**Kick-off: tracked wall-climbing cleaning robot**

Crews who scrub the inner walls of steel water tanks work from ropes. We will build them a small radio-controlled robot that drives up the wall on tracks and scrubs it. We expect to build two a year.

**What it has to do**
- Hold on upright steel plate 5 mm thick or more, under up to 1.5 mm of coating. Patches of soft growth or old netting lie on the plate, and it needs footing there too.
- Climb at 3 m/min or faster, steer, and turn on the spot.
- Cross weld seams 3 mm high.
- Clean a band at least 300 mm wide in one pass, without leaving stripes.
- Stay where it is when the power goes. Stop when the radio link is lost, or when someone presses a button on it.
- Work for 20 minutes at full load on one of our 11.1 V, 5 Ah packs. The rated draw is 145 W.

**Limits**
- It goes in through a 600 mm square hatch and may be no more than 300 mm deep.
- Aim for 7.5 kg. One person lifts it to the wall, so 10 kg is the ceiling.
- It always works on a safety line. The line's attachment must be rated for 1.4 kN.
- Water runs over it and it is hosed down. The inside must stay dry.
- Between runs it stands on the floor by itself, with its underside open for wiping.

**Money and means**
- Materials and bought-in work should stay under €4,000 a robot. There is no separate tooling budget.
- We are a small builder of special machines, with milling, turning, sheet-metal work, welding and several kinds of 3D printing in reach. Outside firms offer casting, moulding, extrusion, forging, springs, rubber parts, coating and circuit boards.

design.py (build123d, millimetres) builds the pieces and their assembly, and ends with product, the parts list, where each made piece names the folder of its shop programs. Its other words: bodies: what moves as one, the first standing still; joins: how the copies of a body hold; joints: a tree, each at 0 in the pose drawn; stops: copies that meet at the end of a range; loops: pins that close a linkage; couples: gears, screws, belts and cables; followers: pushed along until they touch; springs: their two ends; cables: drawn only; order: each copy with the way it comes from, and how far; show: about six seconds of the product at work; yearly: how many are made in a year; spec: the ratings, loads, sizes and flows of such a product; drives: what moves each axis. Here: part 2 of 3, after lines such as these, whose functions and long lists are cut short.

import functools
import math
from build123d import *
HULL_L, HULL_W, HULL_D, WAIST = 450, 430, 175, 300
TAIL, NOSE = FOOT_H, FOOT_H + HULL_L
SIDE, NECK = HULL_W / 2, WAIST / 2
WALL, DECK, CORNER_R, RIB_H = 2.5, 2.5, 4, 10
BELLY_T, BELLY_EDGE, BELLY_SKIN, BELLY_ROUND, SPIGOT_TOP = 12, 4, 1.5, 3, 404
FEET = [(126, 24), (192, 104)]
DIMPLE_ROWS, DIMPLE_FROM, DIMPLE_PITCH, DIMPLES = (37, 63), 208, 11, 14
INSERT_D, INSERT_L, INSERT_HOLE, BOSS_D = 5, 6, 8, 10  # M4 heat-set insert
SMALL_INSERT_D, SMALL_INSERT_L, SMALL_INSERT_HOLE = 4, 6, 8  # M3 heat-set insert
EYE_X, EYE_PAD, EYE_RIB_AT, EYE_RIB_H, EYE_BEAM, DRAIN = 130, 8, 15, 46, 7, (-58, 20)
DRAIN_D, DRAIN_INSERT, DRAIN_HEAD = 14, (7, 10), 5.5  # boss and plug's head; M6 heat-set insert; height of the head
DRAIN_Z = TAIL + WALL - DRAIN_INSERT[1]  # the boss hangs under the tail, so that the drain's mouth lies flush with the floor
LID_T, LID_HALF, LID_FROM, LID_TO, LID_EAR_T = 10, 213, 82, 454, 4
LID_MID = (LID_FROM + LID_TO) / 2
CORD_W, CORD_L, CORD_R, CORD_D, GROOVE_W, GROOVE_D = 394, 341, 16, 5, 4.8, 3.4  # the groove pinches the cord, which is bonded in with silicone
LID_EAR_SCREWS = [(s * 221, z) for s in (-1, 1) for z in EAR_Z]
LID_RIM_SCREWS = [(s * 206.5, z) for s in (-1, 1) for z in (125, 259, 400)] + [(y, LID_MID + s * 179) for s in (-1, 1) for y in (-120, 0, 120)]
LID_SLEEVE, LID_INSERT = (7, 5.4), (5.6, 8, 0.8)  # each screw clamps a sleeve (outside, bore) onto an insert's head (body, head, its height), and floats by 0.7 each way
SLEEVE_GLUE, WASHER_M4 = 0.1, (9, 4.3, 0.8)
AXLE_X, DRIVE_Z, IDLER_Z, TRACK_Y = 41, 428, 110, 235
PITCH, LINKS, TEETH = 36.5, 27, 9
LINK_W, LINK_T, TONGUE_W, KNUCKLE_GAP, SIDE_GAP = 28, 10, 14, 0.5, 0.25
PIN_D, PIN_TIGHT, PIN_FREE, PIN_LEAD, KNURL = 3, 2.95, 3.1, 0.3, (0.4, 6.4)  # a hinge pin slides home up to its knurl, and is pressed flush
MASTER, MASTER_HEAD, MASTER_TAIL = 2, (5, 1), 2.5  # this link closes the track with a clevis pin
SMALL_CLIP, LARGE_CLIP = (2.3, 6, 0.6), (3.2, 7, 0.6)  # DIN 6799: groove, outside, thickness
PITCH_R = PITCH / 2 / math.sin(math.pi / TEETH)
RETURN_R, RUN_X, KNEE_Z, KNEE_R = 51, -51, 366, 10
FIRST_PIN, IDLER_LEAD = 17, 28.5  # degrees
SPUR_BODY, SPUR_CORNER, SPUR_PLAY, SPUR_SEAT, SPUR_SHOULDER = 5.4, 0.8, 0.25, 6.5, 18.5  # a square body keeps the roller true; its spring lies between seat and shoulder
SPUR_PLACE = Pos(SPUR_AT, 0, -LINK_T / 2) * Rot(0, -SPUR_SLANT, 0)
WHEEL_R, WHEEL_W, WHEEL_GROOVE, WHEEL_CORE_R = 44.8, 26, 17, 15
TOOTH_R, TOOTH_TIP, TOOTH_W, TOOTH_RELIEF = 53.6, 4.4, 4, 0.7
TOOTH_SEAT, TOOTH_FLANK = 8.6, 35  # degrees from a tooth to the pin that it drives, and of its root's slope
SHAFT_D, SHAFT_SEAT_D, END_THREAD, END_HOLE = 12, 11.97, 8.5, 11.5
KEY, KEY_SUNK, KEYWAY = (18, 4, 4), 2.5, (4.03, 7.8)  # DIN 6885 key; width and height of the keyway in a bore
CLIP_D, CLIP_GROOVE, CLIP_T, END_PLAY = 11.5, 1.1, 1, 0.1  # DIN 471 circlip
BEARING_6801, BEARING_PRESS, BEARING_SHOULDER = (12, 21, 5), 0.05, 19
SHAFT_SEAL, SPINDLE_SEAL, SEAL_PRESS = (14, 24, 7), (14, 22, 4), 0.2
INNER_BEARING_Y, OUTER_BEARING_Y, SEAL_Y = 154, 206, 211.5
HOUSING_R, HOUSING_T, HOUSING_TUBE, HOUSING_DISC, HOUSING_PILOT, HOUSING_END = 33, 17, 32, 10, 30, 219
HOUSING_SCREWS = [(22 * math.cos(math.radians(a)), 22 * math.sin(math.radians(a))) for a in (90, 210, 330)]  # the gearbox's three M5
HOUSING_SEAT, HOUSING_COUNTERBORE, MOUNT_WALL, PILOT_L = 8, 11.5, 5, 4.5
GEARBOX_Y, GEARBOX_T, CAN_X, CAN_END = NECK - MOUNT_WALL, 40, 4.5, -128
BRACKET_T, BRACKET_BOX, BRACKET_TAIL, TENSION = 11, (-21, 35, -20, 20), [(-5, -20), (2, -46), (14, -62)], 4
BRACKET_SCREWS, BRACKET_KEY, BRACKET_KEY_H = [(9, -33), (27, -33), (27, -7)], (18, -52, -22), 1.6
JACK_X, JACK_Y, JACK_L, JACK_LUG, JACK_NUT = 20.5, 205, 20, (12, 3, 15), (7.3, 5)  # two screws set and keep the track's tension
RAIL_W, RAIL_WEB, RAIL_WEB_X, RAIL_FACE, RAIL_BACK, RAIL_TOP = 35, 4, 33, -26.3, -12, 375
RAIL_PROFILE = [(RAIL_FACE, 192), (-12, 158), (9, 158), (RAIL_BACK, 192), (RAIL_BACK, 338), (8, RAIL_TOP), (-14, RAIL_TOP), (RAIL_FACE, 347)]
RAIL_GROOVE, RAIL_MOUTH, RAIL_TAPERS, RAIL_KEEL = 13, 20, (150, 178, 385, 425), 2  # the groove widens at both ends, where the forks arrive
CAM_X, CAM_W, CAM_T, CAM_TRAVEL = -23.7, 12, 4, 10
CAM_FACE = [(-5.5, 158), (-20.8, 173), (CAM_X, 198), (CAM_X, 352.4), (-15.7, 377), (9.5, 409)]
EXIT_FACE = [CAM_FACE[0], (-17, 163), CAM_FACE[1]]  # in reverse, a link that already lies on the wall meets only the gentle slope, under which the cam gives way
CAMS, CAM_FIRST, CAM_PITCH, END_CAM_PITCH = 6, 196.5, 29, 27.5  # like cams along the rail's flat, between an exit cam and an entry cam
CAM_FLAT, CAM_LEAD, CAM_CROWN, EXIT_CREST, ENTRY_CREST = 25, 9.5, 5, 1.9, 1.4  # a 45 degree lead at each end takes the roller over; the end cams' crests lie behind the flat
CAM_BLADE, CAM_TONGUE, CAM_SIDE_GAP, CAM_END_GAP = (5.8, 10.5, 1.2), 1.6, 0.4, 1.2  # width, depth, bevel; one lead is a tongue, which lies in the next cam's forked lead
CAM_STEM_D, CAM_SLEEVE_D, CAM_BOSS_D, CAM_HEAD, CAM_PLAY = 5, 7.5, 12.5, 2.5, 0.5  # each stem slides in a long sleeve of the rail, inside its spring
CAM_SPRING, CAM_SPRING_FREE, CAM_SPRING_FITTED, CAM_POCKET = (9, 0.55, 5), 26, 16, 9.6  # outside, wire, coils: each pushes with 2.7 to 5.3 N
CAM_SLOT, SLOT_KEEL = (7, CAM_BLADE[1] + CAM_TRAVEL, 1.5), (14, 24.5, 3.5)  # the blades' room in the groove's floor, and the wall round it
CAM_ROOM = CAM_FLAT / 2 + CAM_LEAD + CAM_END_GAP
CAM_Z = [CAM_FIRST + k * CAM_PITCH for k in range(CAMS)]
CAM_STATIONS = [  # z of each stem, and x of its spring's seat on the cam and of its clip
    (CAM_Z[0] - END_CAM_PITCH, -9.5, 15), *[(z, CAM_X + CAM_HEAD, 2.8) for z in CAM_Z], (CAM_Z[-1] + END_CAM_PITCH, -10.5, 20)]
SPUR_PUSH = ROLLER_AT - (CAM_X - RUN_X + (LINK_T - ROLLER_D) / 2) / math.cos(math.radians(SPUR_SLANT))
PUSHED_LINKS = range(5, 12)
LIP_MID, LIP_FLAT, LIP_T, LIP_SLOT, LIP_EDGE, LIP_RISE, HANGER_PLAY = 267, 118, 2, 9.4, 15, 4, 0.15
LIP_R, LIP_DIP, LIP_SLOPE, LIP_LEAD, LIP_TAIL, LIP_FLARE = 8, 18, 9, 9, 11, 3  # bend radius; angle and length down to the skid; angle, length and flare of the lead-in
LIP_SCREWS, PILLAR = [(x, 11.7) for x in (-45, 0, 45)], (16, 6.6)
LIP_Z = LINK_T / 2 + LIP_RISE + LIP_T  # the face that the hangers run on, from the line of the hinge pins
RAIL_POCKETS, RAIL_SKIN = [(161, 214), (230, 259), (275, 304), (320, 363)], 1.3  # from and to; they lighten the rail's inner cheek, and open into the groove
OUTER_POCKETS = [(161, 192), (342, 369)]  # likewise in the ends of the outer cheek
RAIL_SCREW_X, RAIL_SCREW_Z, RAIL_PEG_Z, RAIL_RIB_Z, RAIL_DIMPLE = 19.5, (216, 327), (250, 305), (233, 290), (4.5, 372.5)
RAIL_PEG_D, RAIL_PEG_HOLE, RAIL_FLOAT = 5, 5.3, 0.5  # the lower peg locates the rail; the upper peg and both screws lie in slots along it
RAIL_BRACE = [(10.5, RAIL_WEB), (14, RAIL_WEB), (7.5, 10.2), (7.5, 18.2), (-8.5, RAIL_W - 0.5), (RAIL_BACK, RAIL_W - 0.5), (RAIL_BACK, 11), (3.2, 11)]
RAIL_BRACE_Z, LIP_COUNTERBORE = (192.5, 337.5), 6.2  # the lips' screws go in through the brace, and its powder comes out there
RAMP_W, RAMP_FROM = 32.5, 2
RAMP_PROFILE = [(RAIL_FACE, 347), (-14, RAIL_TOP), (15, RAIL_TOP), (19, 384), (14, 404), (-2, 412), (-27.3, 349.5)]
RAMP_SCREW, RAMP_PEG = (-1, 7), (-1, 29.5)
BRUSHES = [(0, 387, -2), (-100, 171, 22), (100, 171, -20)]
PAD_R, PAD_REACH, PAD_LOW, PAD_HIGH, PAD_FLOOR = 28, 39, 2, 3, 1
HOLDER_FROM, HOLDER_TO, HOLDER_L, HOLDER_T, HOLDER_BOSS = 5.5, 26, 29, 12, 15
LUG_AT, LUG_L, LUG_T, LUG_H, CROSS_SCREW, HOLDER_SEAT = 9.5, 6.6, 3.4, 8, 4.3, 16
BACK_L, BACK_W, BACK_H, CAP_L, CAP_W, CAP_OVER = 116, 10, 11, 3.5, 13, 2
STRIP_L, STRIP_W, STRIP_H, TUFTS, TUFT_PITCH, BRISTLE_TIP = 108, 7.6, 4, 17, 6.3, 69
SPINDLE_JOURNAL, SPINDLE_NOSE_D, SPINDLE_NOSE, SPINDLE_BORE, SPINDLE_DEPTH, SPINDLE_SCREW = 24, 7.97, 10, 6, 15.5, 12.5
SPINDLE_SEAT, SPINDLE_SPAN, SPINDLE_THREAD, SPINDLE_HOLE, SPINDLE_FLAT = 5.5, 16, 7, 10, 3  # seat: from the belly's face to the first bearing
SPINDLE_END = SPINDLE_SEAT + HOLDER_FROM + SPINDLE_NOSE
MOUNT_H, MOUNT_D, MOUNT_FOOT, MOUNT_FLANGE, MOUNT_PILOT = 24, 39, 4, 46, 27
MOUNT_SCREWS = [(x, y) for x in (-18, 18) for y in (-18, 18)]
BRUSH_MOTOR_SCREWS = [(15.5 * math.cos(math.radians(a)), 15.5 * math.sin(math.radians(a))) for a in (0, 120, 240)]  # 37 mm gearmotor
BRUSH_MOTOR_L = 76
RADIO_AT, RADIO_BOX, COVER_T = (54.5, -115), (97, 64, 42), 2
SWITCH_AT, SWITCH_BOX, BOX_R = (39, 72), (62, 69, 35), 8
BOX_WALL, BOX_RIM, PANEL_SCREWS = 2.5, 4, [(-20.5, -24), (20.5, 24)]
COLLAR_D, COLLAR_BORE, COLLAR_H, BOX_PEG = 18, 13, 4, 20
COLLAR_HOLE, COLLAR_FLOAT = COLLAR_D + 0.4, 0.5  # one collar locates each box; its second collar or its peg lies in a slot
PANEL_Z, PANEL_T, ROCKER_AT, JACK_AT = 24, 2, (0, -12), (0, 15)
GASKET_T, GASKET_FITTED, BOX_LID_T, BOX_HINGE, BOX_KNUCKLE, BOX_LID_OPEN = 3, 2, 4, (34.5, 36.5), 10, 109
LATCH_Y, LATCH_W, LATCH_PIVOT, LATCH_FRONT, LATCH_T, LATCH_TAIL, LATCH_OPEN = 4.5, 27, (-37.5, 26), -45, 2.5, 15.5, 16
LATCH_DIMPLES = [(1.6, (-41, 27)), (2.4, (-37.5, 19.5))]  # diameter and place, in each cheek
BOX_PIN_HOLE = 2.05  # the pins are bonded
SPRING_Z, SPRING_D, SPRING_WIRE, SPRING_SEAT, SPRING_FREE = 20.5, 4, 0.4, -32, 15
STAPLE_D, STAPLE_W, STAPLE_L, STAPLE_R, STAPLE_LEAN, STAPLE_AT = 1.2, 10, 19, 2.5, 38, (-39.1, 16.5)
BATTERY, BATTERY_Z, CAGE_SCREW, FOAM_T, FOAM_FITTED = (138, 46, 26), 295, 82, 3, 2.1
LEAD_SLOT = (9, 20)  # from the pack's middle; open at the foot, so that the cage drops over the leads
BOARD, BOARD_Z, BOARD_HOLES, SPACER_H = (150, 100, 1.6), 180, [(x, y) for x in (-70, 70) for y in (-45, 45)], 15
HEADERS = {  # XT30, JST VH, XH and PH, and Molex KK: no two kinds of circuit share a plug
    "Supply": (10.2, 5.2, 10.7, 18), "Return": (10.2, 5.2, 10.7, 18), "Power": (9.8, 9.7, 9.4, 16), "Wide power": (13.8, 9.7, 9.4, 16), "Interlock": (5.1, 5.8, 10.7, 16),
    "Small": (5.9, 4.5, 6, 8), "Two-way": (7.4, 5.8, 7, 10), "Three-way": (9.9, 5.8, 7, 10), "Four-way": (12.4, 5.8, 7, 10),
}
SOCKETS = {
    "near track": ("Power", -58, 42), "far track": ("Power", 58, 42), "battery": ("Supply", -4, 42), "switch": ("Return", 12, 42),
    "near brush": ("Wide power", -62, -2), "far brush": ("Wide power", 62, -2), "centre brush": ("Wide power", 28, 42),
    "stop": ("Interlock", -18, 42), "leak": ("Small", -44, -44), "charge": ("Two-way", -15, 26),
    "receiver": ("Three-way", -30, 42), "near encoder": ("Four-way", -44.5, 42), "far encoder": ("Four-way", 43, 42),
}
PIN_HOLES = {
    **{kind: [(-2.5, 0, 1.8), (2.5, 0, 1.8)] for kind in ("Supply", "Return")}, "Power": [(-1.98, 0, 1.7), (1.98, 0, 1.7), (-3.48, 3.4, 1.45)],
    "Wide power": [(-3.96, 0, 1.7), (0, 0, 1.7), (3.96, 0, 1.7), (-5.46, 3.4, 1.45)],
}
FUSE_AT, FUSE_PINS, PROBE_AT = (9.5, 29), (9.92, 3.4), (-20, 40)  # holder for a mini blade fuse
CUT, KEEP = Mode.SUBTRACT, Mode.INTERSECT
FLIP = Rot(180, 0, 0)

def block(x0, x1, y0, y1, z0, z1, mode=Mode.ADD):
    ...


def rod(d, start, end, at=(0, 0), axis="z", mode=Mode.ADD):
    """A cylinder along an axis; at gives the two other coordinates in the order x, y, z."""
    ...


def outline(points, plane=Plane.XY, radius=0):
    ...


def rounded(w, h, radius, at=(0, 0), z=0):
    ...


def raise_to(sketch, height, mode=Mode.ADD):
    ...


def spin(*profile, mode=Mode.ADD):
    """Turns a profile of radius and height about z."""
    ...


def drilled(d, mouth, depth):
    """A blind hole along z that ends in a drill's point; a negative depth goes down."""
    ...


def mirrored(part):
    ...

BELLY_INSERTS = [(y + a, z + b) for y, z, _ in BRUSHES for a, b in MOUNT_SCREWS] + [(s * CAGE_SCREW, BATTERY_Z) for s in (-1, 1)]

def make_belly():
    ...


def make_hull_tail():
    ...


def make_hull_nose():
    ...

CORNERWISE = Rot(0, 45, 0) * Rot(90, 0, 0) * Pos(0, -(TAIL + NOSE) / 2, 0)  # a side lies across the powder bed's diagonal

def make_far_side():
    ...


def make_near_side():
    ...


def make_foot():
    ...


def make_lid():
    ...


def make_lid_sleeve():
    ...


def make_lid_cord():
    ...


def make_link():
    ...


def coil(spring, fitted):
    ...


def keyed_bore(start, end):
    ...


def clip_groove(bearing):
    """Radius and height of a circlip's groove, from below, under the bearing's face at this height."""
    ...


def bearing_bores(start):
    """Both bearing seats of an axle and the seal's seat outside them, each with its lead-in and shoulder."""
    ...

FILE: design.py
def make_near_bracket():
    x0, x1, y0, y1 = BRACKET_BOX
    key_x, key_from, key_to = BRACKET_KEY
    (wide, low, high), jack, tube_r = JACK_LUG, JACK_Y - NECK, HOUSING_TUBE / 2
    with BuildPart() as bracket:
        with BuildSketch():
            with Locations(((x0 + x1) / 2, (y0 + y1) / 2)):
                RectangleRounded(x1 - x0, y1 - y0, 2)
            with BuildLine():
                ThreePointArc(*BRACKET_TAIL)
                Polyline(BRACKET_TAIL[2], (x1 - 6, BRACKET_TAIL[2][1]), (x1, BRACKET_TAIL[2][1] + 6), (x1, 0), BRACKET_TAIL[0])
            make_face()
            with Locations(*BRACKET_SCREWS):
                SlotCenterToCenter(2 * TENSION, 4.5, rotation=90, mode=CUT)
        extrude(amount=BRACKET_T)
        # the top edge clears the recess's round corner when the bracket slides up
        extrude(outline([(y1 - CORNER_R, 0), (y1, 0), (y1, CORNER_R)], Plane.YZ), amount=x1 - x0, both=True, mode=CUT)
        spin((0, BRACKET_T), (18, BRACKET_T), (tube_r - 2, BRACKET_T + 10), (tube_r - 2, jack - wide / 2 - 4), (tube_r, jack - wide / 2), (tube_r, HOUSING_END - NECK), (0, HOUSING_END - NECK))
        block(key_x - 3, key_x + 3, key_from, key_to, -BRACKET_KEY_H, 0)
        # a lug with two captive nuts, whose screws push on the recess's ceiling close to the line of the track's pull
        block(-JACK_X - 6.5, JACK_X + 6.5, low, high, jack - wide / 2, jack + wide / 2)
        with BuildSketch(Plane.XZ.offset(-high)), Locations((-JACK_X, jack), (JACK_X, jack)):
            RegularPolygon(JACK_NUT[0] / 2, 6, major_radius=False)
        extrude(amount=JACK_NUT[1], mode=CUT)
        for s in (-1, 1):
            rod(4.5, low, high, (s * JACK_X, jack), "y", CUT)
        bearing_bores(0)
    return bracket.part


def make_far_bracket():
    return mirrored(make_near_bracket())


def behind_cam(depth, face=CAM_FACE):
    return [(x + depth, z) for x, z in face]


def roller_groove():
    """The room of the cam and the spurs' forks, along the rail and the ramp."""
    (start, *_, end), mid, floor = RAIL_TAPERS, TRACK_Y - SIDE, behind_cam(CAM_T + CAM_TRAVEL)
    widths = list(zip(RAIL_TAPERS, (RAIL_MOUTH, RAIL_GROOVE, RAIL_GROOVE, RAIL_MOUTH)))
    with BuildPart() as groove:
        raise_to(outline([(-50, start), (floor[0][0], start), *floor, (floor[-1][0], end), (-50, end)]), RAIL_W)
        extrude(outline([(y, mid + s * w / 2) for s in (-1, 1) for y, w in widths[::s]], Plane.YZ), amount=60, both=True, mode=KEEP)
    return groove.part


def blade(size, start, end, mid=0, front=RAIL_FACE, mode=Mode.ADD):
    """A bar along the groove with a bevelled back; its depth counts from the cams' flat."""
    wide, deep, bevel = size
    half = [(front, wide / 2), (CAM_X + deep - bevel, wide / 2), (CAM_X + deep, wide / 2 - bevel)]
    extrude(outline([(x, mid + s * z) for s in (-1, 1) for x, z in half[::-s]], Plane.XZ.offset(-start)), amount=end - start, dir=(0, 1, 0), mode=mode)


def cam_lead(z, way, crest=0):
    """The lead of a cam at z, up or down the rail, from below."""
    return [(CAM_X + depth, z + way * (CAM_FLAT / 2 + depth)) for depth in (crest, CAM_LEAD)][::way]


def sprung_cam(face, plate, station, below=None, above=None, front=None):
    """A blade under the rollers, a wider plate that keeps it square in the groove, and a stem. It is forked for the cam below and has a tongue for the cam above; both are given by their z.

    front: the plate's front, where it stands out from the line of its back.
    """
    (z, seat, clip), start, end, hub = station, face[0][1], face[-1][1], CAM_PITCH - CAM_ROOM
    with BuildPart() as cam:
        extrude(outline(behind_cam(-1, front or plate) + behind_cam(CAM_T, plate)[::-1]), amount=CAM_W / 2, both=True)
        blade(CAM_BLADE, start, end)
        rod(CAM_SPRING[0], CAM_X, seat, (z, 0), "x")
        with BuildSketch() as side:
            Polygon(*face, (clip, end), (clip, start), align=None)
            fillet(side.vertices().group_by(Axis.X)[0], CAM_CROWN)
        extrude(amount=CAM_W, both=True, mode=KEEP)
        rod(CAM_POCKET, seat, clip, (z, 0), "x", CUT)
        block(seat + CAM_SPRING_FITTED - CAM_TRAVEL - CAM_PLAY, clip, z - hub, z + hub, -CAM_W, CAM_W, CUT)
        if below is not None:
            block(CAM_X, clip, start, below + CAM_ROOM, -CAM_TONGUE / 2 - CAM_SIDE_GAP, CAM_TONGUE / 2 + CAM_SIDE_GAP, CUT)
        if above is not None:
            for s in (-1, 1):
                block(CAM_X, clip, above - CAM_ROOM, end, s * CAM_TONGUE / 2, s * CAM_W, CUT)
        with BuildPart() as stem:
            rod(CAM_STEM_D, seat, clip + 2.5, (z, 0), "x")
            chamfer(stem.edges().group_by(Axis.X)[-1], 0.5)
            rod(CAM_STEM_D, clip - 0.2, clip + LARGE_CLIP[2], (z, 0), "x", CUT)
            rod(LARGE_CLIP[0], clip - 0.2, clip + LARGE_CLIP[2], (z, 0), "x")
    return cam.part


def make_cam():
    plate = [(CAM_X, s * CAM_PITCH / 2) for s in (-1, 1)]
    return sprung_cam(cam_lead(0, -1) + cam_lead(0, 1), plate, (0, *CAM_STATIONS[1][1:]), -CAM_PITCH, CAM_PITCH)


def make_exit_cam():
    return sprung_cam(EXIT_FACE + cam_lead(CAM_Z[0] - CAM_PITCH, 1, EXIT_CREST), CAM_FACE[:3], CAM_STATIONS[0], above=CAM_Z[0], front=[*EXIT_FACE, CAM_FACE[2]])


def make_entry_cam():
    return sprung_cam(cam_lead(CAM_Z[-1] + CAM_PITCH, -1, ENTRY_CREST) + CAM_FACE[-2:], CAM_FACE[-3:], CAM_STATIONS[-1], below=CAM_Z[-1])


def make_cam_spring():
    return coil(CAM_SPRING, CAM_SPRING_FITTED)

def make_near_rail():
    mid, floor, lip = TRACK_Y - SIDE, CAM_T + CAM_TRAVEL, RUN_X + LIP_Z
    pillars = [(LIP_MID + along, mid + s * out) for along, out in LIP_SCREWS for s in (-1, 1)]
    with BuildPart() as rail:
        raise_to(outline(RAIL_PROFILE, radius=0.8), RAIL_W)
        raise_to(outline([(RAIL_BACK - 2, 190), (2, 165), (2, 190), (RAIL_WEB_X, 190), (RAIL_WEB_X, 345), (2, 345), (2, 370), (RAIL_BACK - 2, 345)]), RAIL_WEB)
        for z in RAIL_RIB_Z:
            extrude(outline([(RAIL_BACK - 1, 1), (RAIL_WEB_X - 0.5, 1), (RAIL_WEB_X - 0.5, RAIL_WEB + 1), (RAIL_BACK - 1, RAIL_W - 1)], Plane.XZ.offset(-z)), amount=1.5, both=True)
        extrude(outline(RAIL_BRACE, Plane.XZ.offset(-RAIL_BRACE_Z[0])), amount=RAIL_BRACE_Z[1] - RAIL_BRACE_Z[0], dir=(0, 1, 0))
        # a keel closes the groove's back, and carries a spring pocket and a sleeve for each cam
        keel = CAM_FACE[1:4]
        extrude(outline(behind_cam(CAM_T, keel) + behind_cam(floor + RAIL_KEEL, keel)[::-1], Plane.XY.offset(mid)), amount=RAIL_GROOVE / 2 + RAIL_KEEL, both=True)
        blade(SLOT_KEEL, CAM_STATIONS[0][0], CAM_STATIONS[-1][0], mid, RAIL_BACK)
        for z, seat, _ in CAM_STATIONS:
            rod(CAM_BOSS_D, seat, max(seat + CAM_SPRING_FITTED + RAIL_KEEL, CAM_X + SLOT_KEEL[1]), (z, mid), "x")
        block(CAM_X, RAIL_WEB_X, RAIL_TOP, RAIL_TOP + CAM_BOSS_D, 0, RAIL_W, CUT)
        add(roller_groove(), mode=CUT)
        blade(CAM_SLOT, CAM_STATIONS[0][0], RAIL_TOP, mid, mode=CUT)
        for z, seat, clip in CAM_STATIONS:  # each spring stands on a step that ties the slot's walls, and each clip slides in from outboard through a notch
            mouth, foot, step, notch = seat + CAM_TRAVEL + CAM_PLAY / 2, seat + CAM_SPRING_FITTED, CAM_SPRING[0] / 2, LARGE_CLIP[1] / 2 + CAM_PLAY
            rod(CAM_POCKET, seat, foot, (z, mid), "x", CUT)
            block(foot, foot + RAIL_KEEL, z - step, z + step, mid - CAM_SLOT[0] / 2, mid + CAM_SLOT[0] / 2)
            rod(CAM_SLEEVE_D, mouth, clip, (z, mid), "x")
            rod(CAM_STEM_D + CAM_PLAY, mouth, clip, (z, mid), "x", CUT)
            block(clip, RAIL_WEB_X, z - notch, z + notch, mid - notch, RAIL_W, CUT)
        for pockets, level in ((RAIL_POCKETS, RAIL_SKIN), (OUTER_POCKETS, RAIL_W - RAIL_SKIN)):
            with BuildSketch(Plane.XY.offset(level)):
                Polygon(*RAIL_PROFILE, align=None)
                offset(amount=-RAIL_SKIN, kind=Kind.INTERSECTION)
                with BuildSketch(mode=KEEP):
                    for low, high in pockets:
                        with Locations((0, (low + high) / 2)):
                            Rectangle(60, high - low)
            extrude(amount=abs(mid - level) - RAIL_GROOVE / 2, dir=(0, 0, mid - level), mode=CUT)
        # pillars for the lips
        with BuildSketch(Plane.YZ.offset(lip)), Locations(*pillars):
            RectangleRounded(*PILLAR, 2)
        extrude(amount=RAIL_FACE - lip + 1)
        for at in pillars:
            rod(3.4, lip, RAIL_BACK, at, "x", CUT)
            rod(LIP_COUNTERBORE, RAIL_BACK, RAIL_WEB_X, at, "x", CUT)
        with BuildSketch(), Locations(*[(RAIL_SCREW_X, z) for z in RAIL_SCREW_Z]):
            SlotCenterToCenter(2 * RAIL_FLOAT, 4.5, rotation=90)
        extrude(amount=RAIL_WEB, mode=CUT)
        for z in RAIL_PEG_Z:
            rod(RAIL_PEG_D, -2.5, 0, (RAIL_SCREW_X, z))
        for k in (3, 4, 5, 6, 8, 9):
            rod(2.5, 1.5, RAIL_WEB, (22, DIMPLE_FROM + k * DIMPLE_PITCH + 5), mode=CUT)
        rod(1.6, RAIL_W - 2, RAIL_W, RAIL_DIMPLE, mode=CUT)
        rod(2.3, RAIL_TOP - 10, RAIL_TOP, RAMP_SCREW, "y", CUT)
        rod(2.3, RAIL_TOP - 3, RAIL_TOP, RAMP_PEG, "y", CUT)
    return rail.part


def make_far_rail():
    return mirrored(make_near_rail())


def lip_tail():
    """The corners of a lip's end, from its last bend on."""
    return [(0, LIP_SLOT / 2), (LIP_TAIL, LIP_SLOT / 2 + LIP_FLARE), (LIP_TAIL, LIP_EDGE), (0, LIP_EDGE)]


def make_lip():
    """x along the rail, y from the track's middle, and z toward the wall from the face that the hangers run on. Its ends are alike, so one strip serves in all four places."""
    def bend(start, centre, angle):
        pivot = start * Pos(0, 0, centre)
        revolve(outline([(LIP_SLOT / 2, 0), (LIP_EDGE, 0), (LIP_EDGE, LIP_T), (LIP_SLOT / 2, LIP_T)], Plane(start * Plane.YZ.location)), Axis(pivot.position, (0, math.copysign(1, angle), 0)), abs(angle))
        return pivot * Rot(0, angle, 0) * Pos(0, 0, -centre)

    with BuildPart() as lip:
        block(0, LIP_FLAT / 2, LIP_SLOT / 2, LIP_EDGE, 0, LIP_T)
        slope = bend(Pos(LIP_FLAT / 2, 0, 0), LIP_T + LIP_R, -LIP_DIP)
        with Locations(slope):
            block(0, LIP_SLOPE, LIP_SLOT / 2, LIP_EDGE, 0, LIP_T)
        tail = bend(slope * Pos(LIP_SLOPE, 0, 0), -LIP_R, LIP_DIP + LIP_LEAD)
        extrude(outline(lip_tail(), Plane(tail)), amount=LIP_T)
        mirror(about=Plane.YZ)
        for at in LIP_SCREWS:
            rod(3, 0, LIP_T, at, mode=CUT)
    return lip.part


def make_near_ramp():
    with BuildPart() as ramp:
        raise_to(outline(RAMP_PROFILE, Plane.XY.offset(RAMP_FROM)), RAMP_W)
        add(roller_groove(), mode=CUT)
        rod(2 * WHEEL_R + 3, 0, RAIL_W, (AXLE_X, DRIVE_Z), mode=CUT)
        rod(2 * TOOTH_R + 3, 0, TRACK_Y - SIDE, (AXLE_X, DRIVE_Z), mode=CUT)
        rod(3.2, RAIL_TOP, RAIL_TOP + 5, RAMP_SCREW, "y", CUT)
        rod(6.4, RAIL_TOP + 5, RAIL_TOP + 40, RAMP_SCREW, "y", CUT)
        rod(2, RAIL_TOP - 2.5, RAIL_TOP, RAMP_PEG, "y")
    return ramp.part


def make_far_ramp():
    return mirrored(make_near_ramp())


# ---------------------------------------------------------------- brushes; z points at the wall, but away from it in the motor mount; y along the strip

def make_spindle_pad():
    with BuildPart() as pad:
        with BuildSketch():
            Circle(PAD_REACH)
            with Locations((PAD_REACH / 2, 0)):
                Rectangle(PAD_REACH, 2 * PAD_R, mode=KEEP)
        extrude(amount=PAD_LOW)
        with BuildSketch():
            Circle(PAD_R)
            with Locations((PAD_R, 0)):
                Rectangle(2 * PAD_R, 2 * PAD_R, mode=CUT)
        extrude(amount=PAD_HIGH)
        rod(22, PAD_FLOOR, PAD_HIGH, mode=CUT)
        rod(SPINDLE_SEAL[0] + 1, 0, PAD_HIGH, mode=CUT)
    return pad.part


def make_spindle():
    """Its origin is the collar by which the wall's push reaches the first bearing; a circlip behind the second keeps it in."""
    r, seat, journal, nose = SPINDLE_SEAL[0] / 2, SPINDLE_SEAT + HOLDER_FROM, SHAFT_SEAT_D / 2, SPINDLE_NOSE_D / 2
    end, foot = SPINDLE_END, -SPINDLE_JOURNAL
    with BuildPart() as spindle:
        spin((0, foot), (journal - 0.5, foot), (journal, foot + 0.5), *clip_groove(-SPINDLE_SPAN - BEARING_6801[2]), (SHAFT_D / 2, 0), (r, 0), (r, seat - 0.5), (r - 0.5, seat),
             (nose, seat), (nose, end - 0.5), (nose - 0.5, end), (0, end))
        block(SPINDLE_FLAT, r, -r, r, seat + 1, end, CUT)
        rod(3, end - SPINDLE_THREAD, end, mode=CUT)
        drilled(2.5, end, -SPINDLE_HOLE)
        drilled(SPINDLE_BORE, foot, SPINDLE_DEPTH)
        rod(3, 0, r, (0, -SPINDLE_SCREW), "x", CUT)
    return spindle.part


def make_motor_mount():
    """It stands on the inside of the belly and carries both bearings of a spindle; the motor sits on top."""
    (_, d, w), foot, tube_r = BEARING_6801, SPINDLE_SEAT - BELLY_T, MOUNT_PILOT / 2
    r, bore, second = (d - BEARING_PRESS) / 2, BEARING_SHOULDER / 2, foot + SPINDLE_SPAN
    with BuildPart() as mount:
        raise_to(rounded(MOUNT_FLANGE, MOUNT_FLANGE, 5), MOUNT_FOOT)
        spin((0, foot), (tube_r - 0.5, foot), (tube_r, foot + 0.5), (tube_r, MOUNT_H - 4), (MOUNT_D / 2, MOUNT_H - 4), (MOUNT_D / 2, MOUNT_H), (0, MOUNT_H))
        spin((0, foot), (r + 0.3, foot), (r, foot + 0.3), (r, foot + w), (bore, foot + w), (bore, second), (r, second), (r, second + w), (r + 0.5, second + w + 1), (r + 0.5, MOUNT_H), (0, MOUNT_H), mode=CUT)
        block(-MOUNT_D / 2, 0, -7, 7, MOUNT_FOOT, MOUNT_FOOT + 4, CUT)  # window for the set screw
        for at in MOUNT_SCREWS:
            rod(4.5, 0, MOUNT_FOOT, at, mode=CUT)
        for at in BRUSH_MOTOR_SCREWS:
            rod(3.4, 0, MOUNT_H, at, mode=CUT)
            rod(6.2, foot, MOUNT_H - 4, at, mode=CUT)
    return mount.part


def make_brush_holder():
    high = HOLDER_TO - HOLDER_FROM
    with BuildPart() as holder:
        with BuildSketch():
            RectangleRounded(HOLDER_T, HOLDER_L, 1.5)
            Circle(HOLDER_BOSS / 2)
        extrude(amount=high)
        bore = SPINDLE_NOSE_D / 2 + 0.15
        rod(2 * bore, 0, 1.5, mode=CUT)
        with BuildSketch():
            Circle(bore)
            with Locations((SPINDLE_FLAT + bore, 0)):
                Rectangle(2 * bore, 2 * bore, mode=CUT)
        extrude(amount=SPINDLE_NOSE + 0.5, mode=CUT)
        spin((0, SPINDLE_NOSE + 0.5), (bore, SPINDLE_NOSE + 0.5), (1.7, SPINDLE_NOSE + 3), (1.7, HOLDER_SEAT), (3.3, HOLDER_SEAT), (3.3, high), (0, high), mode=CUT)
        for y in (-LUG_AT, LUG_AT):
            at = (y, high - CROSS_SCREW)
            block(-LUG_T / 2 - 0.2, LUG_T / 2 + 0.2, y - LUG_L / 2 - 0.3, y + LUG_L / 2 + 0.3, high - LUG_H - 0.5, high, CUT)
            rod(1.7, -HOLDER_T / 2, 0, at, "x", CUT)
            rod(2.4, 0, HOLDER_T / 2, at, "x", CUT)
            rod(4.8, HOLDER_T / 2 - 2, HOLDER_T / 2, at, "x", CUT)
    return holder.part


def make_brush_back():
    with BuildPart() as back:
        block(-BACK_W / 2, BACK_W / 2, -BACK_L / 2 + 1, BACK_L / 2 - 1, 0, BACK_H)
        chamfer(back.edges().filter_by(Axis.Y).group_by(Axis.Z)[0], 1.5)
        for s in (-1, 1):
            with BuildPart() as cap:
                block(-CAP_W / 2, CAP_W / 2, s * (BACK_L / 2 - CAP_L), s * BACK_L / 2, -CAP_OVER, BACK_H + CAP_OVER)
                chamfer(cap.edges().filter_by(Axis.Y), 2.5)
            block(-LUG_T / 2, LUG_T / 2, s * LUG_AT - LUG_L / 2, s * LUG_AT + LUG_L / 2, -LUG_H, 0)
            rod(1.7, -LUG_T, LUG_T, (s * LUG_AT, -CROSS_SCREW), "x", CUT)
        block(-STRIP_W / 2 - 0.2, STRIP_W / 2 + 0.2, -STRIP_L / 2 - 0.5, STRIP_L / 2 + 0.5, BACK_H - STRIP_H, BACK_H, CUT)
    return back.part


def make_bristle_strip():
    free = BRISTLE_TIP - HOLDER_TO - BACK_H
    with BuildPart() as strip:
        block(-STRIP_W / 2, STRIP_W / 2, -STRIP_L / 2, STRIP_L / 2, -STRIP_H, 0)
        with GridLocations(3.8, TUFT_PITCH, 2, TUFTS):
            Cone(1.7, 3.6, free, align=(Align.CENTER, Align.CENTER, Align.MIN))
    return strip.part


# ---------------------------------------------------------------- boxes

def make_radio_box():
    long, wide, high = RADIO_BOX
    rings = [(0, 3), (3, 2), (12, -3.5), (29, 0), (high, 0)]  # height, and how far the wall stands out: the foot flares into the sealant bead
    with BuildPart() as box:
        loft([rounded(long + 2 * out, wide + 2 * out, BOX_R + out, z=z) for z, out in rings], ruled=True)
        room = [(BOX_WALL, -3.5), *rings[2:]]
        loft([rounded(long + 2 * (out - BOX_WALL), wide + 2 * (out - BOX_WALL), BOX_R + out - BOX_WALL, z=z) for z, out in room], ruled=True, mode=CUT)
        rod(COLLAR_HOLE, 0, BOX_WALL, mode=CUT)
        with BuildSketch(), Locations((BOX_PEG, 0)):
            SlotCenterToCenter(2 * COLLAR_FLOAT, 4.4)
        extrude(amount=BOX_WALL, mode=CUT)
    return box.part


def cover_outline():
    return rounded(RADIO_BOX[0] - 2, RADIO_BOX[1] - 2, BOX_R - 1)


def make_radio_cover():
    with BuildPart() as cover:
        raise_to(cover_outline(), COVER_T)
    return cover.part


def make_switch_box():
    long, wide, high = SWITCH_BOX
    (hinge_x, hinge_z), (pivot_x, pivot_z) = BOX_HINGE, LATCH_PIVOT
    with BuildPart() as box:
        raise_to(rounded(long, wide, BOX_R), high)
        raise_to(rounded(long - 2 * BOX_RIM, wide - 2 * BOX_RIM, BOX_R - BOX_RIM, z=PANEL_Z), high, CUT)
        raise_to(rounded(long - 11, wide - 11, BOX_R - 3, z=BOX_WALL), high, CUT)
        for at in PANEL_SCREWS:
            rod(11, 1, PANEL_Z, at)
            rod(2.3, PANEL_Z - 10, PANEL_Z, at, mode=CUT)
        with BuildSketch():
            with Locations(ROCKER_AT):
                Circle(COLLAR_HOLE / 2)
            with Locations(JACK_AT):
                SlotCenterToCenter(2 * COLLAR_FLOAT, COLLAR_HOLE, rotation=90)
        extrude(amount=BOX_WALL, mode=CUT)
        for s in (-1, 1):
            with BuildSketch(Plane.XZ.offset(-s * (wide / 2 - BOX_R - BOX_KNUCKLE / 2))):
                with Locations(BOX_HINGE):
                    Circle(3)
                Polygon((long / 2 - 1, hinge_z - 10), (hinge_x + 3, hinge_z - 2), (hinge_x + 3, hinge_z), (hinge_x, hinge_z), (long / 2 - 1, high - 1), align=None)
            extrude(amount=BOX_KNUCKLE / 2, both=True)
            with BuildSketch(Plane.XZ.offset(-LATCH_Y - s * (LATCH_W / 2 - LATCH_T - 2.3))):
                with Locations(LATCH_PIVOT):
                    Circle(3)
                Polygon((1 - long / 2, pivot_z + 3), (pivot_x, pivot_z + 3), (pivot_x - 2, pivot_z - 2.2), (1 - long / 2, pivot_z - 12), align=None)
            extrude(amount=2, both=True)
        for at in (BOX_HINGE, LATCH_PIVOT):
            rod(BOX_PIN_HOLE, -wide, wide, at, "y", CUT)
        rod(SPRING_D + 2.4, SPRING_SEAT - 1.5, 1 - long / 2, (LATCH_Y, SPRING_Z), "x")
        rod(SPRING_D + 0.4, SPRING_SEAT - 1.5, SPRING_SEAT, (LATCH_Y, SPRING_Z), "x", CUT)
        with Locations(staple_place()):
            for y in (-STAPLE_W / 2, STAPLE_W / 2):
                rod(STAPLE_D, 0, STAPLE_L, (y, 0), "x", CUT)
    return box.part


def staple_place():
    return Pos(STAPLE_AT[0], LATCH_Y, STAPLE_AT[1]) * Rot(0, 90 - STAPLE_LEAN, 0)


def make_latch_stop():
    with BuildPart() as staple:
        with BuildLine() as wire:
            FilletPolyline((STAPLE_L, -STAPLE_W / 2), (0, -STAPLE_W / 2), (0, STAPLE_W / 2), (STAPLE_L, STAPLE_W / 2), radius=STAPLE_R)
        with BuildSketch(Plane(wire.line @ 0, z_dir=wire.line % 0)):
            Circle(STAPLE_D / 2)
        sweep()
    return staple.part


def panel_outline():
    with BuildSketch() as sketch:
        RectangleRounded(SWITCH_BOX[0] - 2 * BOX_RIM - 0.8, SWITCH_BOX[1] - 2 * BOX_RIM - 0.8, BOX_R - BOX_RIM)
        with Locations(*PANEL_SCREWS):
            Circle(1.7, mode=CUT)
        with Locations(ROCKER_AT):
            Rectangle(19.2, 12.9, mode=CUT)  # 21 x 15 rocker switch
        with Locations(JACK_AT):
            Circle(4.1, mode=CUT)  # 5.5 x 2.1 socket, M8
    return sketch.sketch


def make_switch_panel():
    with BuildPart() as panel:
        raise_to(panel_outline(), PANEL_T)
    return panel.part


def gasket_outline():
    long, wide, _ = SWITCH_BOX
    with BuildSketch() as sketch:
        RectangleRounded(long - 1, wide, BOX_R)
        RectangleRounded(long - 2 * BOX_RIM - 1, wide - 2 * BOX_RIM, BOX_R - BOX_RIM, mode=CUT)
    return sketch.sketch


def make_box_gasket():
    with BuildPart() as gasket:
        raise_to(gasket_outline(), GASKET_T)
    return gasket.part


BOX_LID_Z = SWITCH_BOX[2] + GASKET_FITTED
HOOK_Z = BOX_LID_Z + 2


def make_box_lid():
    """Drawn where it lies on the box."""
    long, wide, _ = SWITCH_BOX
    inner, top = wide / 2 - BOX_R - BOX_KNUCKLE - 0.3, BOX_LID_Z + BOX_LID_T
    with BuildPart() as lid:
        raise_to(rounded(long, wide, BOX_R, z=BOX_LID_Z), BOX_LID_T)
        chamfer(lid.edges().group_by(Axis.Z)[-1], 0.6)
        rod(6, -inner, inner, BOX_HINGE, "y")
        block(long / 2 - 2, BOX_HINGE[0] + 1.5, -inner, inner, BOX_LID_Z, top)
        hinge_x, hinge_z = BOX_HINGE
        extrude(outline([(hinge_x, hinge_z - 2), (hinge_x + 5.2, hinge_z - 1.9), (hinge_x + 4.5, top), (hinge_x, top)], Plane.XZ), amount=inner, both=True)  # the heel stops it open
        rod(2.4, -wide, wide, BOX_HINGE, "y", CUT)
        extrude(outline([(1 - long / 2, BOX_LID_Z), (1 - long / 2, top), (-long / 2 - 2, HOOK_Z), (LATCH_PIVOT[0], HOOK_Z),
                         (LATCH_PIVOT[0] - 2, HOOK_Z - 0.25), (LATCH_PIVOT[0] - 2, BOX_LID_Z + 1), (LATCH_PIVOT[0] - 1, BOX_LID_Z)], Plane.XZ.offset(-LATCH_Y)),
                amount=LATCH_W / 2 - LATCH_T - 0.5, both=True)
    return lid.part


def make_latch():
    """Drawn where it lies on the box. The lid is pushed shut by hand, and the hook snaps over it; a press on the tail lifts it off. Just past the wire stop its cheeks meet the box."""
    back, top, pivot_x = LATCH_FRONT + LATCH_T, HOOK_Z + 3, LATCH_PIVOT[0]
    wall = -SWITCH_BOX[0] / 2
    with BuildPart() as latch:
        extrude(outline([(LATCH_FRONT, LATCH_TAIL), (wall - 2.9, LATCH_TAIL), (wall - 1, LATCH_PIVOT[1]), (wall, LATCH_PIVOT[1] + 4), (wall, SWITCH_BOX[2] - 1),
                         (pivot_x + 0.3, HOOK_Z), (pivot_x + 0.3, HOOK_Z + 0.5), (pivot_x - 2.2, top), (LATCH_FRONT + 1.5, top), (LATCH_FRONT, top - 1.5)], Plane.XZ.offset(-LATCH_Y)),
                amount=LATCH_W / 2, both=True)
        extrude(outline([(back, LATCH_TAIL), (wall, LATCH_TAIL), (wall, HOOK_Z), (pivot_x, HOOK_Z), (back, HOOK_Z + 1)], Plane.XZ.offset(-LATCH_Y)),
                amount=LATCH_W / 2 - LATCH_T, both=True, mode=CUT)
        rod(2.4, -LATCH_W, LATCH_W, LATCH_PIVOT, "y", CUT)
        for s in (-1, 1):
            for d, at in LATCH_DIMPLES:
                rod(d, LATCH_Y + s * (LATCH_W / 2 - 1), LATCH_Y + s * LATCH_W, at, "y", CUT)
        rod(SPRING_D + 0.4, back - 1, back, (LATCH_Y, SPRING_Z), "x", CUT)
    return latch.part


SPRING_FROM = LATCH_FRONT + LATCH_T - 1


def make_latch_spring():
    return tube(SPRING_D, SPRING_D - 2 * SPRING_WIRE, SPRING_SEAT - SPRING_FROM)


# ---------------------------------------------------------------- electrics

def make_battery_cage():
    long, wide, high = BATTERY
    top = high + FOAM_FITTED
    with BuildPart() as cage:
        raise_to(rounded(long + 5, wide + 5, 3), top + 2)
        raise_to(rounded(2 * CAGE_SCREW + 14, 16, 5), MOUNT_FOOT)
        block(-long / 2 - 0.3, long / 2 + 0.3, -wide / 2 - 0.3, wide / 2 + 0.3, 0, top, CUT)
        for x in (-44, 0, 44):
            block(x - 15, x + 15, -wide, wide, 7, top - 4, CUT)
        for s in (-1, 1):
            for t in (-1, 1):
                block(s * long / 2, s * long, t * LEAD_SLOT[0], t * LEAD_SLOT[1], 0, top - 4, CUT)
            rod(4.5, 0, MOUNT_FOOT, (s * CAGE_SCREW, 0), mode=CUT)
            for y in (-18, 18):  # clips for the cables, which lift out through the slit
                block(s * 5, s * 39, y - 3, y + 3, top + 1, top + 12)
                block(s * 7, s * 37, y - 3, y + 3, top + 2, top + 10, CUT)
                block(s * 9, s * 13, y - 3, y + 3, top + 9, top + 12, CUT)
    return cage.part


def foam_outline():
    return rounded(BATTERY[0] - 8, BATTERY[1] - 8, 4)


def make_battery_pad():
    with BuildPart() as pad:
        raise_to(foam_outline(), FOAM_T)
    return pad.part


def make_main_board():
    with BuildPart() as board:
        raise_to(rounded(*BOARD[:2], 3), BOARD[2])
        with Locations(*BOARD_HOLES):
            Hole(1.6)
        for kind, x, y in SOCKETS.values():
            for a, b, d in PIN_HOLES.get(kind, []):
                rod(d, 0, BOARD[2], (x + a, y + b), mode=CUT)
        with Locations(FUSE_AT), GridLocations(*FUSE_PINS, 2, 2):
            Hole(0.9)
    return board.part


# ---------------------------------------------------------------- bought parts

def tube(outer, inner, long, start=0):
    with BuildPart() as part:
        rod(outer, start, start + long)
        rod(inner, start, start + long, mode=CUT)
    return part.part


def hexagon(af, z0, z1, mode=Mode.ADD):
    with BuildSketch(Plane.XY.offset(z0)) as sketch:
        RegularPolygon(af / 2, 6, major_radius=False)
    raise_to(sketch.sketch, z1 - z0, mode)


def shank(d, long):
    return [(0, -long), (0.39 * d, -long), (d / 2, 0.12 * d - long), (d / 2, 0)]


def pan_screw(d, long, tapping=False):
    head, high = {2.2: (4.2, 1.8), 2.9: (5.5, 2.4), 3: (5.6, 2.4), 4: (8, 3.1)}[d]
    stem = [(0, -long), (0.1 * d, -long), (d / 2, 0.8 * d - long), (d / 2, 0)] if tapping else shank(d, long)
    with BuildPart() as screw:
        spin(*stem, (head / 2, 0), (head / 2, 0.45 * high), (0.42 * head, 0.8 * high), (0.3 * head, high), (0, high))
        for turn in (0, 90):
            with Locations(Location((0, 0, high), (0, 0, turn))):
                Box(0.5 * head, 0.11 * head, high, mode=CUT)
    return screw.part


def cap_screw(d, long):
    head, key = {3: (5.5, 2.5), 4: (7, 3), 5: (8.5, 4)}[d]
    with BuildPart() as screw:
        spin(*shank(d, long), (head / 2, 0), (head / 2, 0.9 * d), (0.45 * head, d), (0, d))
        hexagon(key, 0.45 * d, d, CUT)
    return screw.part


def hex_bolt(d, long, af, high):
    with BuildPart() as bolt:
        spin(*shank(d, long), (0, 0))
        hexagon(af, 0, high)
    return bolt.part


def set_screw(d, long):
    with BuildPart() as screw:
        spin(*shank(d, long), (0, 0))
        hexagon(d / 2, -0.39 * d, 0, CUT)
    return screw.part


def nut(d, af, high, collar=0):
    with BuildPart() as part:
        hexagon(af, 0, high)
        if collar:
            spin((0, high), (0.47 * af, high), (0.4 * af, high + collar), (0, high + collar))
        rod(d, 0, high + collar, mode=CUT)
    return part.part


def dowel(d, long):
    with BuildPart() as pin:
        rod(d, 0, long)
        chamfer(pin.edges().filter_by(GeomType.CIRCLE), d / 10)
    return pin.part


def make_hinge_pin():
    with BuildPart() as pin:
        add(dowel(PIN_D, LINK_W))
        rod(PIN_D + 0.09, *KNURL)
    return pin.part


def make_master_pin():
    """Its origin is under its head."""
    (head, high), (groove, _, thick), r, clip, end = MASTER_HEAD, SMALL_CLIP, PIN_D / 2 - 0.02, LINK_W + END_PLAY, LINK_W + MASTER_TAIL
    with BuildPart() as pin:
        spin((0, -high), (head / 2, -high), (head / 2, 0), (r, 0), (r, clip), (groove / 2, clip), (groove / 2, clip + thick + 0.04), (r, clip + thick + 0.04), (r, end - PIN_LEAD), (r - PIN_LEAD, end), (0, end))
    return pin.part


def e_clip(groove, outside, thick):
    with BuildPart() as clip:
        rod(outside, 0, thick)
        rod(groove, 0, thick, mode=CUT)
        block(0, outside, -0.42 * groove, 0.42 * groove, 0, thick, CUT)
    return clip.part

def make_lid_insert():
    body, head, high = LID_INSERT
    with BuildPart() as insert:
        rod(body, -INSERT_L, 0)
        rod(head, -high, 0)
        rod(4, -INSERT_L, 0, mode=CUT)
    return insert.part


def make_key():
    with BuildPart() as key:
        with BuildSketch():
            SlotOverall(*KEY[:2])
        extrude(amount=KEY[2])
    return key.part


def make_circlip():
    with BuildPart() as clip:
        rod(15, -CLIP_T, 0)
        block(5, 8.6, -3.4, 3.4, -CLIP_T, 0)
        rod(CLIP_D, -CLIP_T, 0, mode=CUT)
        block(0, 9, -0.5, 0.5, -CLIP_T, 0, CUT)
        for y in (-2, 2):
            rod(1.7, -CLIP_T, 0, (7.1, y), mode=CUT)
    return clip.part


def inner_ring(bore, outside, wide):
    return tube(bore + 0.32 * (outside - bore), bore, wide)


def outer_ring(bore, outside, wide):
    return tube(outside, bore + 0.36 * (outside - bore), wide)


def lip_seal(bore, outside, wide):
    r, rim = bore / 2, (outside + SEAL_PRESS) / 2
    with BuildPart() as seal:
        spin((rim, 0), (rim, wide), (r - 0.1, wide), (r + 0.8, wide - 1.2), (r + 0.8, 2), (r - 0.1, 1.2), (r + 1.2, 0.4), (r + 1.8, 2.4), (outside / 2 - 1, 2.4), (outside / 2 - 1, 0))
    return seal.part


def make_v_ring():
    """V-14A, at its fitted width of 4.5; its bore is stretched over the spindle."""
    r, high = SPINDLE_SEAL[0] / 2, HOLDER_FROM - PAD_FLOOR
    with BuildPart() as ring:
        spin((r - 0.25, high), (r - 0.25, 1.4), (r + 2.4, 0), (r + 3, 0), (r + 3, 0.4), (r + 1.5, 1.3), (r + 3, 1.5), (r + 3, high))
    return ring.part


def o_ring(bore, cord):
    with BuildPart() as ring:
        Torus((bore + cord) / 2, cord / 2)
    return ring.part


def make_track_motor():
    """Worm gearmotor with a hollow shaft and a Hall encoder; the origin is the output axis on the gearbox's face."""
    can = (CAN_X, -GEARBOX_T / 2)
    with BuildPart() as motor:
        raise_to(rounded(56, 78, 12, (0, -11)), -GEARBOX_T)
        rod(38, -45, -112, can, "y")
        rod(34, -112, CAN_END, can, "y")
        rod(20.1, -GEARBOX_T, 0, mode=CUT)
        rod(26.2, -24, -16, mode=CUT)
        for at in HOUSING_SCREWS:
            rod(5, -12, 0, at, mode=CUT)
    return motor.part


def make_track_motor_output():
    with BuildPart() as sleeve:
        rod(20, -GEARBOX_T, 0)
        rod(26, -23.9, -16.1)
        keyed_bore(-GEARBOX_T, 0)
    return sleeve.part


def motor_shaft(d, flat, tip, inside):
    with BuildPart() as shaft:
        spin((0, -inside - 3.9), (d / 2 + 3, -inside - 3.9), (d / 2 + 3, -inside - 0.1), (d / 2 - 0.01, -inside - 0.1), (d / 2 - 0.01, tip - 0.5), (d / 2 - 0.5, tip), (0, tip))
        block(flat, d, -d, d, tip - 12, tip, CUT)
    return shaft.part


def make_brush_motor():
    with BuildPart() as motor:
        rod(37, -24, 0)
        rod(35, 3 - BRUSH_MOTOR_L, -24)
        rod(13, -BRUSH_MOTOR_L, 3 - BRUSH_MOTOR_L)
        rod(12, 0, 6)
        for x in (-13, 13):
            block(x - 0.3, x + 0.3, -1.5, 1.5, -BRUSH_MOTOR_L - 2, 3 - BRUSH_MOTOR_L)
        rod(SPINDLE_BORE + 0.1, -8, 6, mode=CUT)
        rod(12.2, -12, -8, mode=CUT)
        for at in BRUSH_MOTOR_SCREWS:
            rod(3, -6, 0, at, mode=CUT)
    return motor.part


def brick(long, wide, high, radius):
    with BuildPart() as part:
        block(-long / 2, long / 2, -wide / 2, wide / 2, 0, high)
        fillet(part.edges().filter_by(Axis.X), radius)
    return part.part


def make_spacer():
    with BuildPart() as spacer:
        hexagon(5.5, 0, SPACER_H)
        rod(3, -6, 0)
        rod(3, SPACER_H - 7, SPACER_H, mode=CUT)
    return spacer.part


def header(kind):
    long, wide, high, _ = HEADERS[kind]
    with BuildPart() as socket:
        block(-long / 2, long / 2, -wide / 2, wide / 2, 0, high)
        block(0.8 - long / 2, long / 2 - 0.8, 0.8 - wide / 2, wide / 2 - 0.8, 2, high, CUT)
        block(-0.7, 0.7, 0, wide, 3, high, CUT)
    return socket.part


def plug(kind):
    long, wide, high, mated = HEADERS[kind]
    with BuildPart() as part:
        block(0.78 - long / 2, long / 2 - 0.78, 0.8 - wide / 2, wide / 2 - 0.8, 2, mated)
        block(-0.6, 0.6, 0, wide / 2, 3.5, high)
        block(-long / 2, long / 2, 0.8 - wide / 2, wide / 2 - 0.8, mated - 1, mated)
    return part.part


def grommet(over, d, *holes):
    """It seals a collar of the nose and grips the leads; the thicker its rubber, the more it is over size."""
    with BuildPart() as part:
        rod(COLLAR_BORE + over, -WALL, COLLAR_H)
        for at in holes:
            rod(d, -WALL, COLLAR_H, at, mode=CUT)
    return part.part


def make_rocker_switch():
    with BuildPart() as switch:
        block(-9.63, 9.63, -6.45, 6.45, -11, 0)
        block(-10.5, 10.5, -7.5, 7.5, 0, 2)
        extrude(outline([(-8, 2), (8, 2), (8, 5), (0, 3.4), (-8, 3)], Plane.XZ), amount=5, both=True)
        for x in (-3.5, 3.5):
            block(x - 0.4, x + 0.4, -2.4, 2.4, -15, -11)
    return switch.part


def make_charge_socket():
    with BuildPart() as jack:
        spin((0, -13), (3.25, -13), (3.25, -8), (4, -8), (4, 0), (5, 0), (5, 2), (2.85, 2), (2.85, -7.5), (1, -7.5), (1, 1), (0, 1))
    return jack.part


def make_stop_button():
    with BuildPart() as button:
        spin((0, -28), (6.5, -28), (6.5, -14), (8, -14), (8, 0), (10, 0), (10, 5), (6, 5), (6, 10), (12, 10), (12, 14), (8, 17), (0, 18))
    return button.part


def make_safety_eye():
    with BuildPart() as eye:
        spin(*shank(8, 22), (10, 0), (10, 3), (6, 6), (0, 6))
        with Locations((0, 0, 18)):
            Torus(13, 3.5, rotation=(90, 0, 0))
    return eye.part


def make_breather():
    with BuildPart() as vent:
        spin(*shank(12, 10), (8.5, 0), (8.5, 5), (7, 6), (0, 6))
        rod(6, -10, 2, mode=CUT)  # up to the membrane
    return vent.part


def make_drain_plug():
    r = DRAIN_D / 2
    with BuildPart() as part:
        spin(*shank(6, 8), (r, 0), (r, DRAIN_HEAD - 1), (r - 1, DRAIN_HEAD), (0, DRAIN_HEAD))
        block(-8, 8, -0.8, 0.8, DRAIN_HEAD - 2.5, DRAIN_HEAD, CUT)
    return part.part


# ---------------------------------------------------------------- how the track lies

def track_path(low_knee):
    """The line of the hinge pins: round the sprocket, along the rail, round the idler and up the back. Gives the point at a distance along it, and its length."""
    lead = math.acos(RETURN_R / PITCH_R)
    bends = [(AXLE_X, DRIVE_Z, PITCH_R), (RUN_X + KNEE_R, KNEE_Z, KNEE_R), (RUN_X + KNEE_R, low_knee, KNEE_R), (AXLE_X, IDLER_Z, PITCH_R)]
    tangents = [(math.atan2(b[1] - a[1], b[0] - a[0]) - math.acos((a[2] - b[2]) / math.dist(a[:2], b[:2]))) % math.tau for a, b in zip(bends, bends[1:])]
    angles = [-lead, *tangents, math.tau + lead]

    def on(bend, angle):
        return bend[0] + bend[2] * math.cos(angle), bend[1] + bend[2] * math.sin(angle)

    arcs = [bend[2] * (angles[k + 1] - angles[k]) for k, bend in enumerate(bends)]
    straights = [(on(bends[k], angles[k + 1]), on(bends[(k + 1) % 4], angles[(k + 1) % 4])) for k in range(4)]
    length = sum(arcs) + sum(math.dist(*ends) for ends in straights)

    def point(distance):
        left = (distance + PITCH_R * lead) % length
        for bend, angle, arc, (a, b) in zip(bends, angles, arcs, straights):
            if left <= arc:
                return on(bend, angle + left / bend[2])
            share = (left - arc) / math.dist(a, b)
            if share <= 1:
                return a[0] + (b[0] - a[0]) * share, a[1] + (b[1] - a[1]) * share
            left -= arc + math.dist(a, b)

    return point, length


@functools.cache
def track(turn):
    """x, z and heading of each link when the sprocket has turned so far; the slack lies below the rail."""
    low_knee = 165
    for _ in range(20):
        point, length = track_path(low_knee)
        marks = [PITCH_R * math.radians(FIRST_PIN + turn)]
        for _ in range(LINKS):
            mark = marks[-1] + PITCH
            for _ in range(6):
                mark += PITCH - math.dist(point(mark), point(marks[-1]))
            marks.append(mark)
        low_knee -= 5 * (marks[-1] - marks[0] - length)
    pins = [point(mark) for mark in marks]
    return [(*a, math.degrees(math.atan2(b[1] - a[1], b[0] - a[0]))) for a, b in zip(pins, pins[1:])]


def kink(turn, k):
    """How far link k is bent against the one before it."""
    return (track(turn)[k][2] - track(turn)[k - 1][2] + 180) % 360 - 180


# ---------------------------------------------------------------- places

SIDES = (-1, 1)
SIDE_NAMES = {-1: "near", 1: "far"}


def on_belly(y=0, z=0, x=0, turn=0):
    return Plane((x, y, z), x_dir=(0, 1, 0), z_dir=(1, 0, 0)).location * Rot(0, 0, turn)


def on_side(side, out, x=0, z=0):
    """z points outboard, y up."""
    return Plane((x, side * out, z), x_dir=(-side, 0, 0), z_dir=(0, side, 0)).location


def on_axle(side, z, out, at=(0, 0)):
    return on_side(side, out, AXLE_X + at[0], z + at[1])


def on_shaft(side, z, out):
    """As on_axle, with x toward a tooth."""
    angle = FIRST_PIN + 360 / TEETH - TOOTH_SEAT + (IDLER_LEAD if z == IDLER_Z else 0)
    return on_axle(side, z, out) * Rot(0, 0, angle if side < 0 else 180 - angle)


def on_brush(brush, out):
    return on_belly(*brush[:2], -out, brush[2]) * Rot(0, 180, 0)


def radial(r, z=0):
    return Pos(r, 0, z) * Rot(0, 90, 0)


def along_y(x, z, long, y=0):
    return Pos(x, y + long / 2, z) * Rot(90, 0, 0)


AXLES = [(side, z) for z in (DRIVE_Z, IDLER_Z) for side in SIDES]
LINK_PLACES = [Location((x, side * TRACK_Y, z), (0, -heading, 0)) for side in SIDES for x, z, heading in track(0)]
SPUR_OUT = [SPUR_PUSH * (i in PUSHED_LINKS) for side in SIDES for i in range(LINKS)]
SPUR_PLACES = [link * SPUR_PLACE * Pos(0, 0, -out) for link, out in zip(LINK_PLACES, SPUR_OUT)]
SPRING_SEATS = [link * SPUR_PLACE * Pos(0, 0, SPUR_SEAT) for link in LINK_PLACES]
MASTER_PLACES = [on_side(side, TRACK_Y + LINK_W / 2, *track(0)[MASTER][:2]) * FLIP for side in SIDES]
CAM_STEMS = [(side * TRACK_Y, *station) for side in SIDES for station in CAM_STATIONS]
LIP_PLACES = [Plane((RUN_X + LIP_Z, side * TRACK_Y, LIP_MID), x_dir=(0, 0, way), z_dir=(-1, 0, 0)).location for side in SIDES for way in (-side, side)]  # of each track, the inner lip first
JACKS = [(AXLE_X + s * JACK_X, side * JACK_Y) for side in SIDES for s in (-1, 1)]
ON_RADIO, ON_SWITCH = Pos(*RADIO_AT, NOSE), Pos(*SWITCH_AT, NOSE)
MOTOR_X, BOARD_X = BELLY_T + MOUNT_H, BELLY_T + SPACER_H
BOARD_TOP = BOARD_X + BOARD[2]


def socket_places(kind):
    return [on_belly(x, BOARD_Z + y, BOARD_TOP) for k, x, y in SOCKETS.values() if k == kind]


if __name__ == "__main__":
    def copies(part, places):
        return [place * part for place in places]

    insert, small_insert = tube(INSERT_D, 4, INSERT_L, -INSERT_L), tube(SMALL_INSERT_D, 3, SMALL_INSERT_L, -SMALL_INSERT_L)
    lid_holes = LID_EAR_SCREWS + LID_RIM_SCREWS
    axle_bearings = [on_axle(s, z, y) for s, z in AXLES for y in (INNER_BEARING_Y, OUTER_BEARING_Y)]
    spindles = [on_brush(b, -SPINDLE_SEAT) for b in BRUSHES]
    brush_bearings = [p * Pos(0, 0, -BEARING_6801[2] - back) for p in spindles for back in (0, SPINDLE_SPAN)]
    behind = END_PLAY + (CLIP_GROOVE - CLIP_T) / 2
    housing_seats = [on_axle(s, DRIVE_Z, NECK + HOUSING_SEAT, at) for s in SIDES for at in HOUSING_SCREWS]
    rail_holes = [(s, z) for s in SIDES for z in RAIL_SCREW_Z]
    assembly = Compound(children=[
        on_belly() * make_belly(),  # Belly-1
        on_belly() * make_hull_tail(),  # Hull tail-1
        on_belly() * make_hull_nose(),  # Hull nose-1
        on_belly() * CORNERWISE.inverse() * make_near_side(),  # Near side-1
        on_belly() * CORNERWISE.inverse() * make_far_side(),  # Far side-1
        *copies(make_foot(), [Pos(x, s * y, 0) for y, x in FEET for s in SIDES]),  # Foot
        on_belly(x=HULL_D) * make_lid(),  # Lid-1
        on_belly(0, LID_MID, HULL_D + GROOVE_D / 2) * make_lid_cord(),  # Lid cord-1
        *copies(make_lid_insert(), [on_belly(y, z, HULL_D) for y, z in lid_holes]),  # Lid insert
        *copies(make_lid_sleeve(), [on_belly(y, z, HULL_D) for y, z in lid_holes]),  # Lid sleeve
        *copies(tube(*WASHER_M4), [on_belly(y, z, HULL_D + LID_EAR_T) for y, z in lid_holes]),  # Lid washer
        *copies(pan_screw(4, 10), [on_belly(y, z, HULL_D + LID_EAR_T + WASHER_M4[2]) for y, z in lid_holes]),  # Lid screw
        *copies(insert, [on_belly(y, z, BELLY_T) for y, z in BELLY_INSERTS]),  # Belly insert
        *copies(cap_screw(4, 10), [on_belly(y, z, BELLY_T + MOUNT_FOOT) for y, z in BELLY_INSERTS]),  # Belly screw
        Pos(EYE_X, 0, NOSE) * make_safety_eye(),  # Safety eye-1
        Pos(EYE_X, 0, NOSE - EYE_PAD - 2) * tube(24, 8.4, 2),  # Eye washer-1
        Pos(EYE_X, 0, NOSE - EYE_PAD - 2) * FLIP * nut(8, 13, 6.8, 2.4),  # Eye nut-1
        Pos(DRAIN[1], DRAIN[0], DRAIN_Z) * FLIP * tube(DRAIN_INSERT[0], 6, DRAIN_INSERT[1], -DRAIN_INSERT[1]),  # Drain insert-1
        Pos(DRAIN[1], DRAIN[0], DRAIN_Z) * FLIP * make_drain_plug(),  # Drain plug-1

        *copies(make_link(), LINK_PLACES),  # Link
        *copies(make_hinge_pin(), [p * Rot(0, 0, 180 * (p.position.Y > 0)) * along_y(0, 0, LINK_W) for m, p in enumerate(LINK_PLACES) if m % LINKS != MASTER]),  # Hinge pin
        *copies(make_master_pin(), MASTER_PLACES),  # Master pin
        *copies(e_clip(*SMALL_CLIP), [p * Pos(0, 0, LINK_W + END_PLAY + 0.02) for p in MASTER_PLACES]),  # Master clip
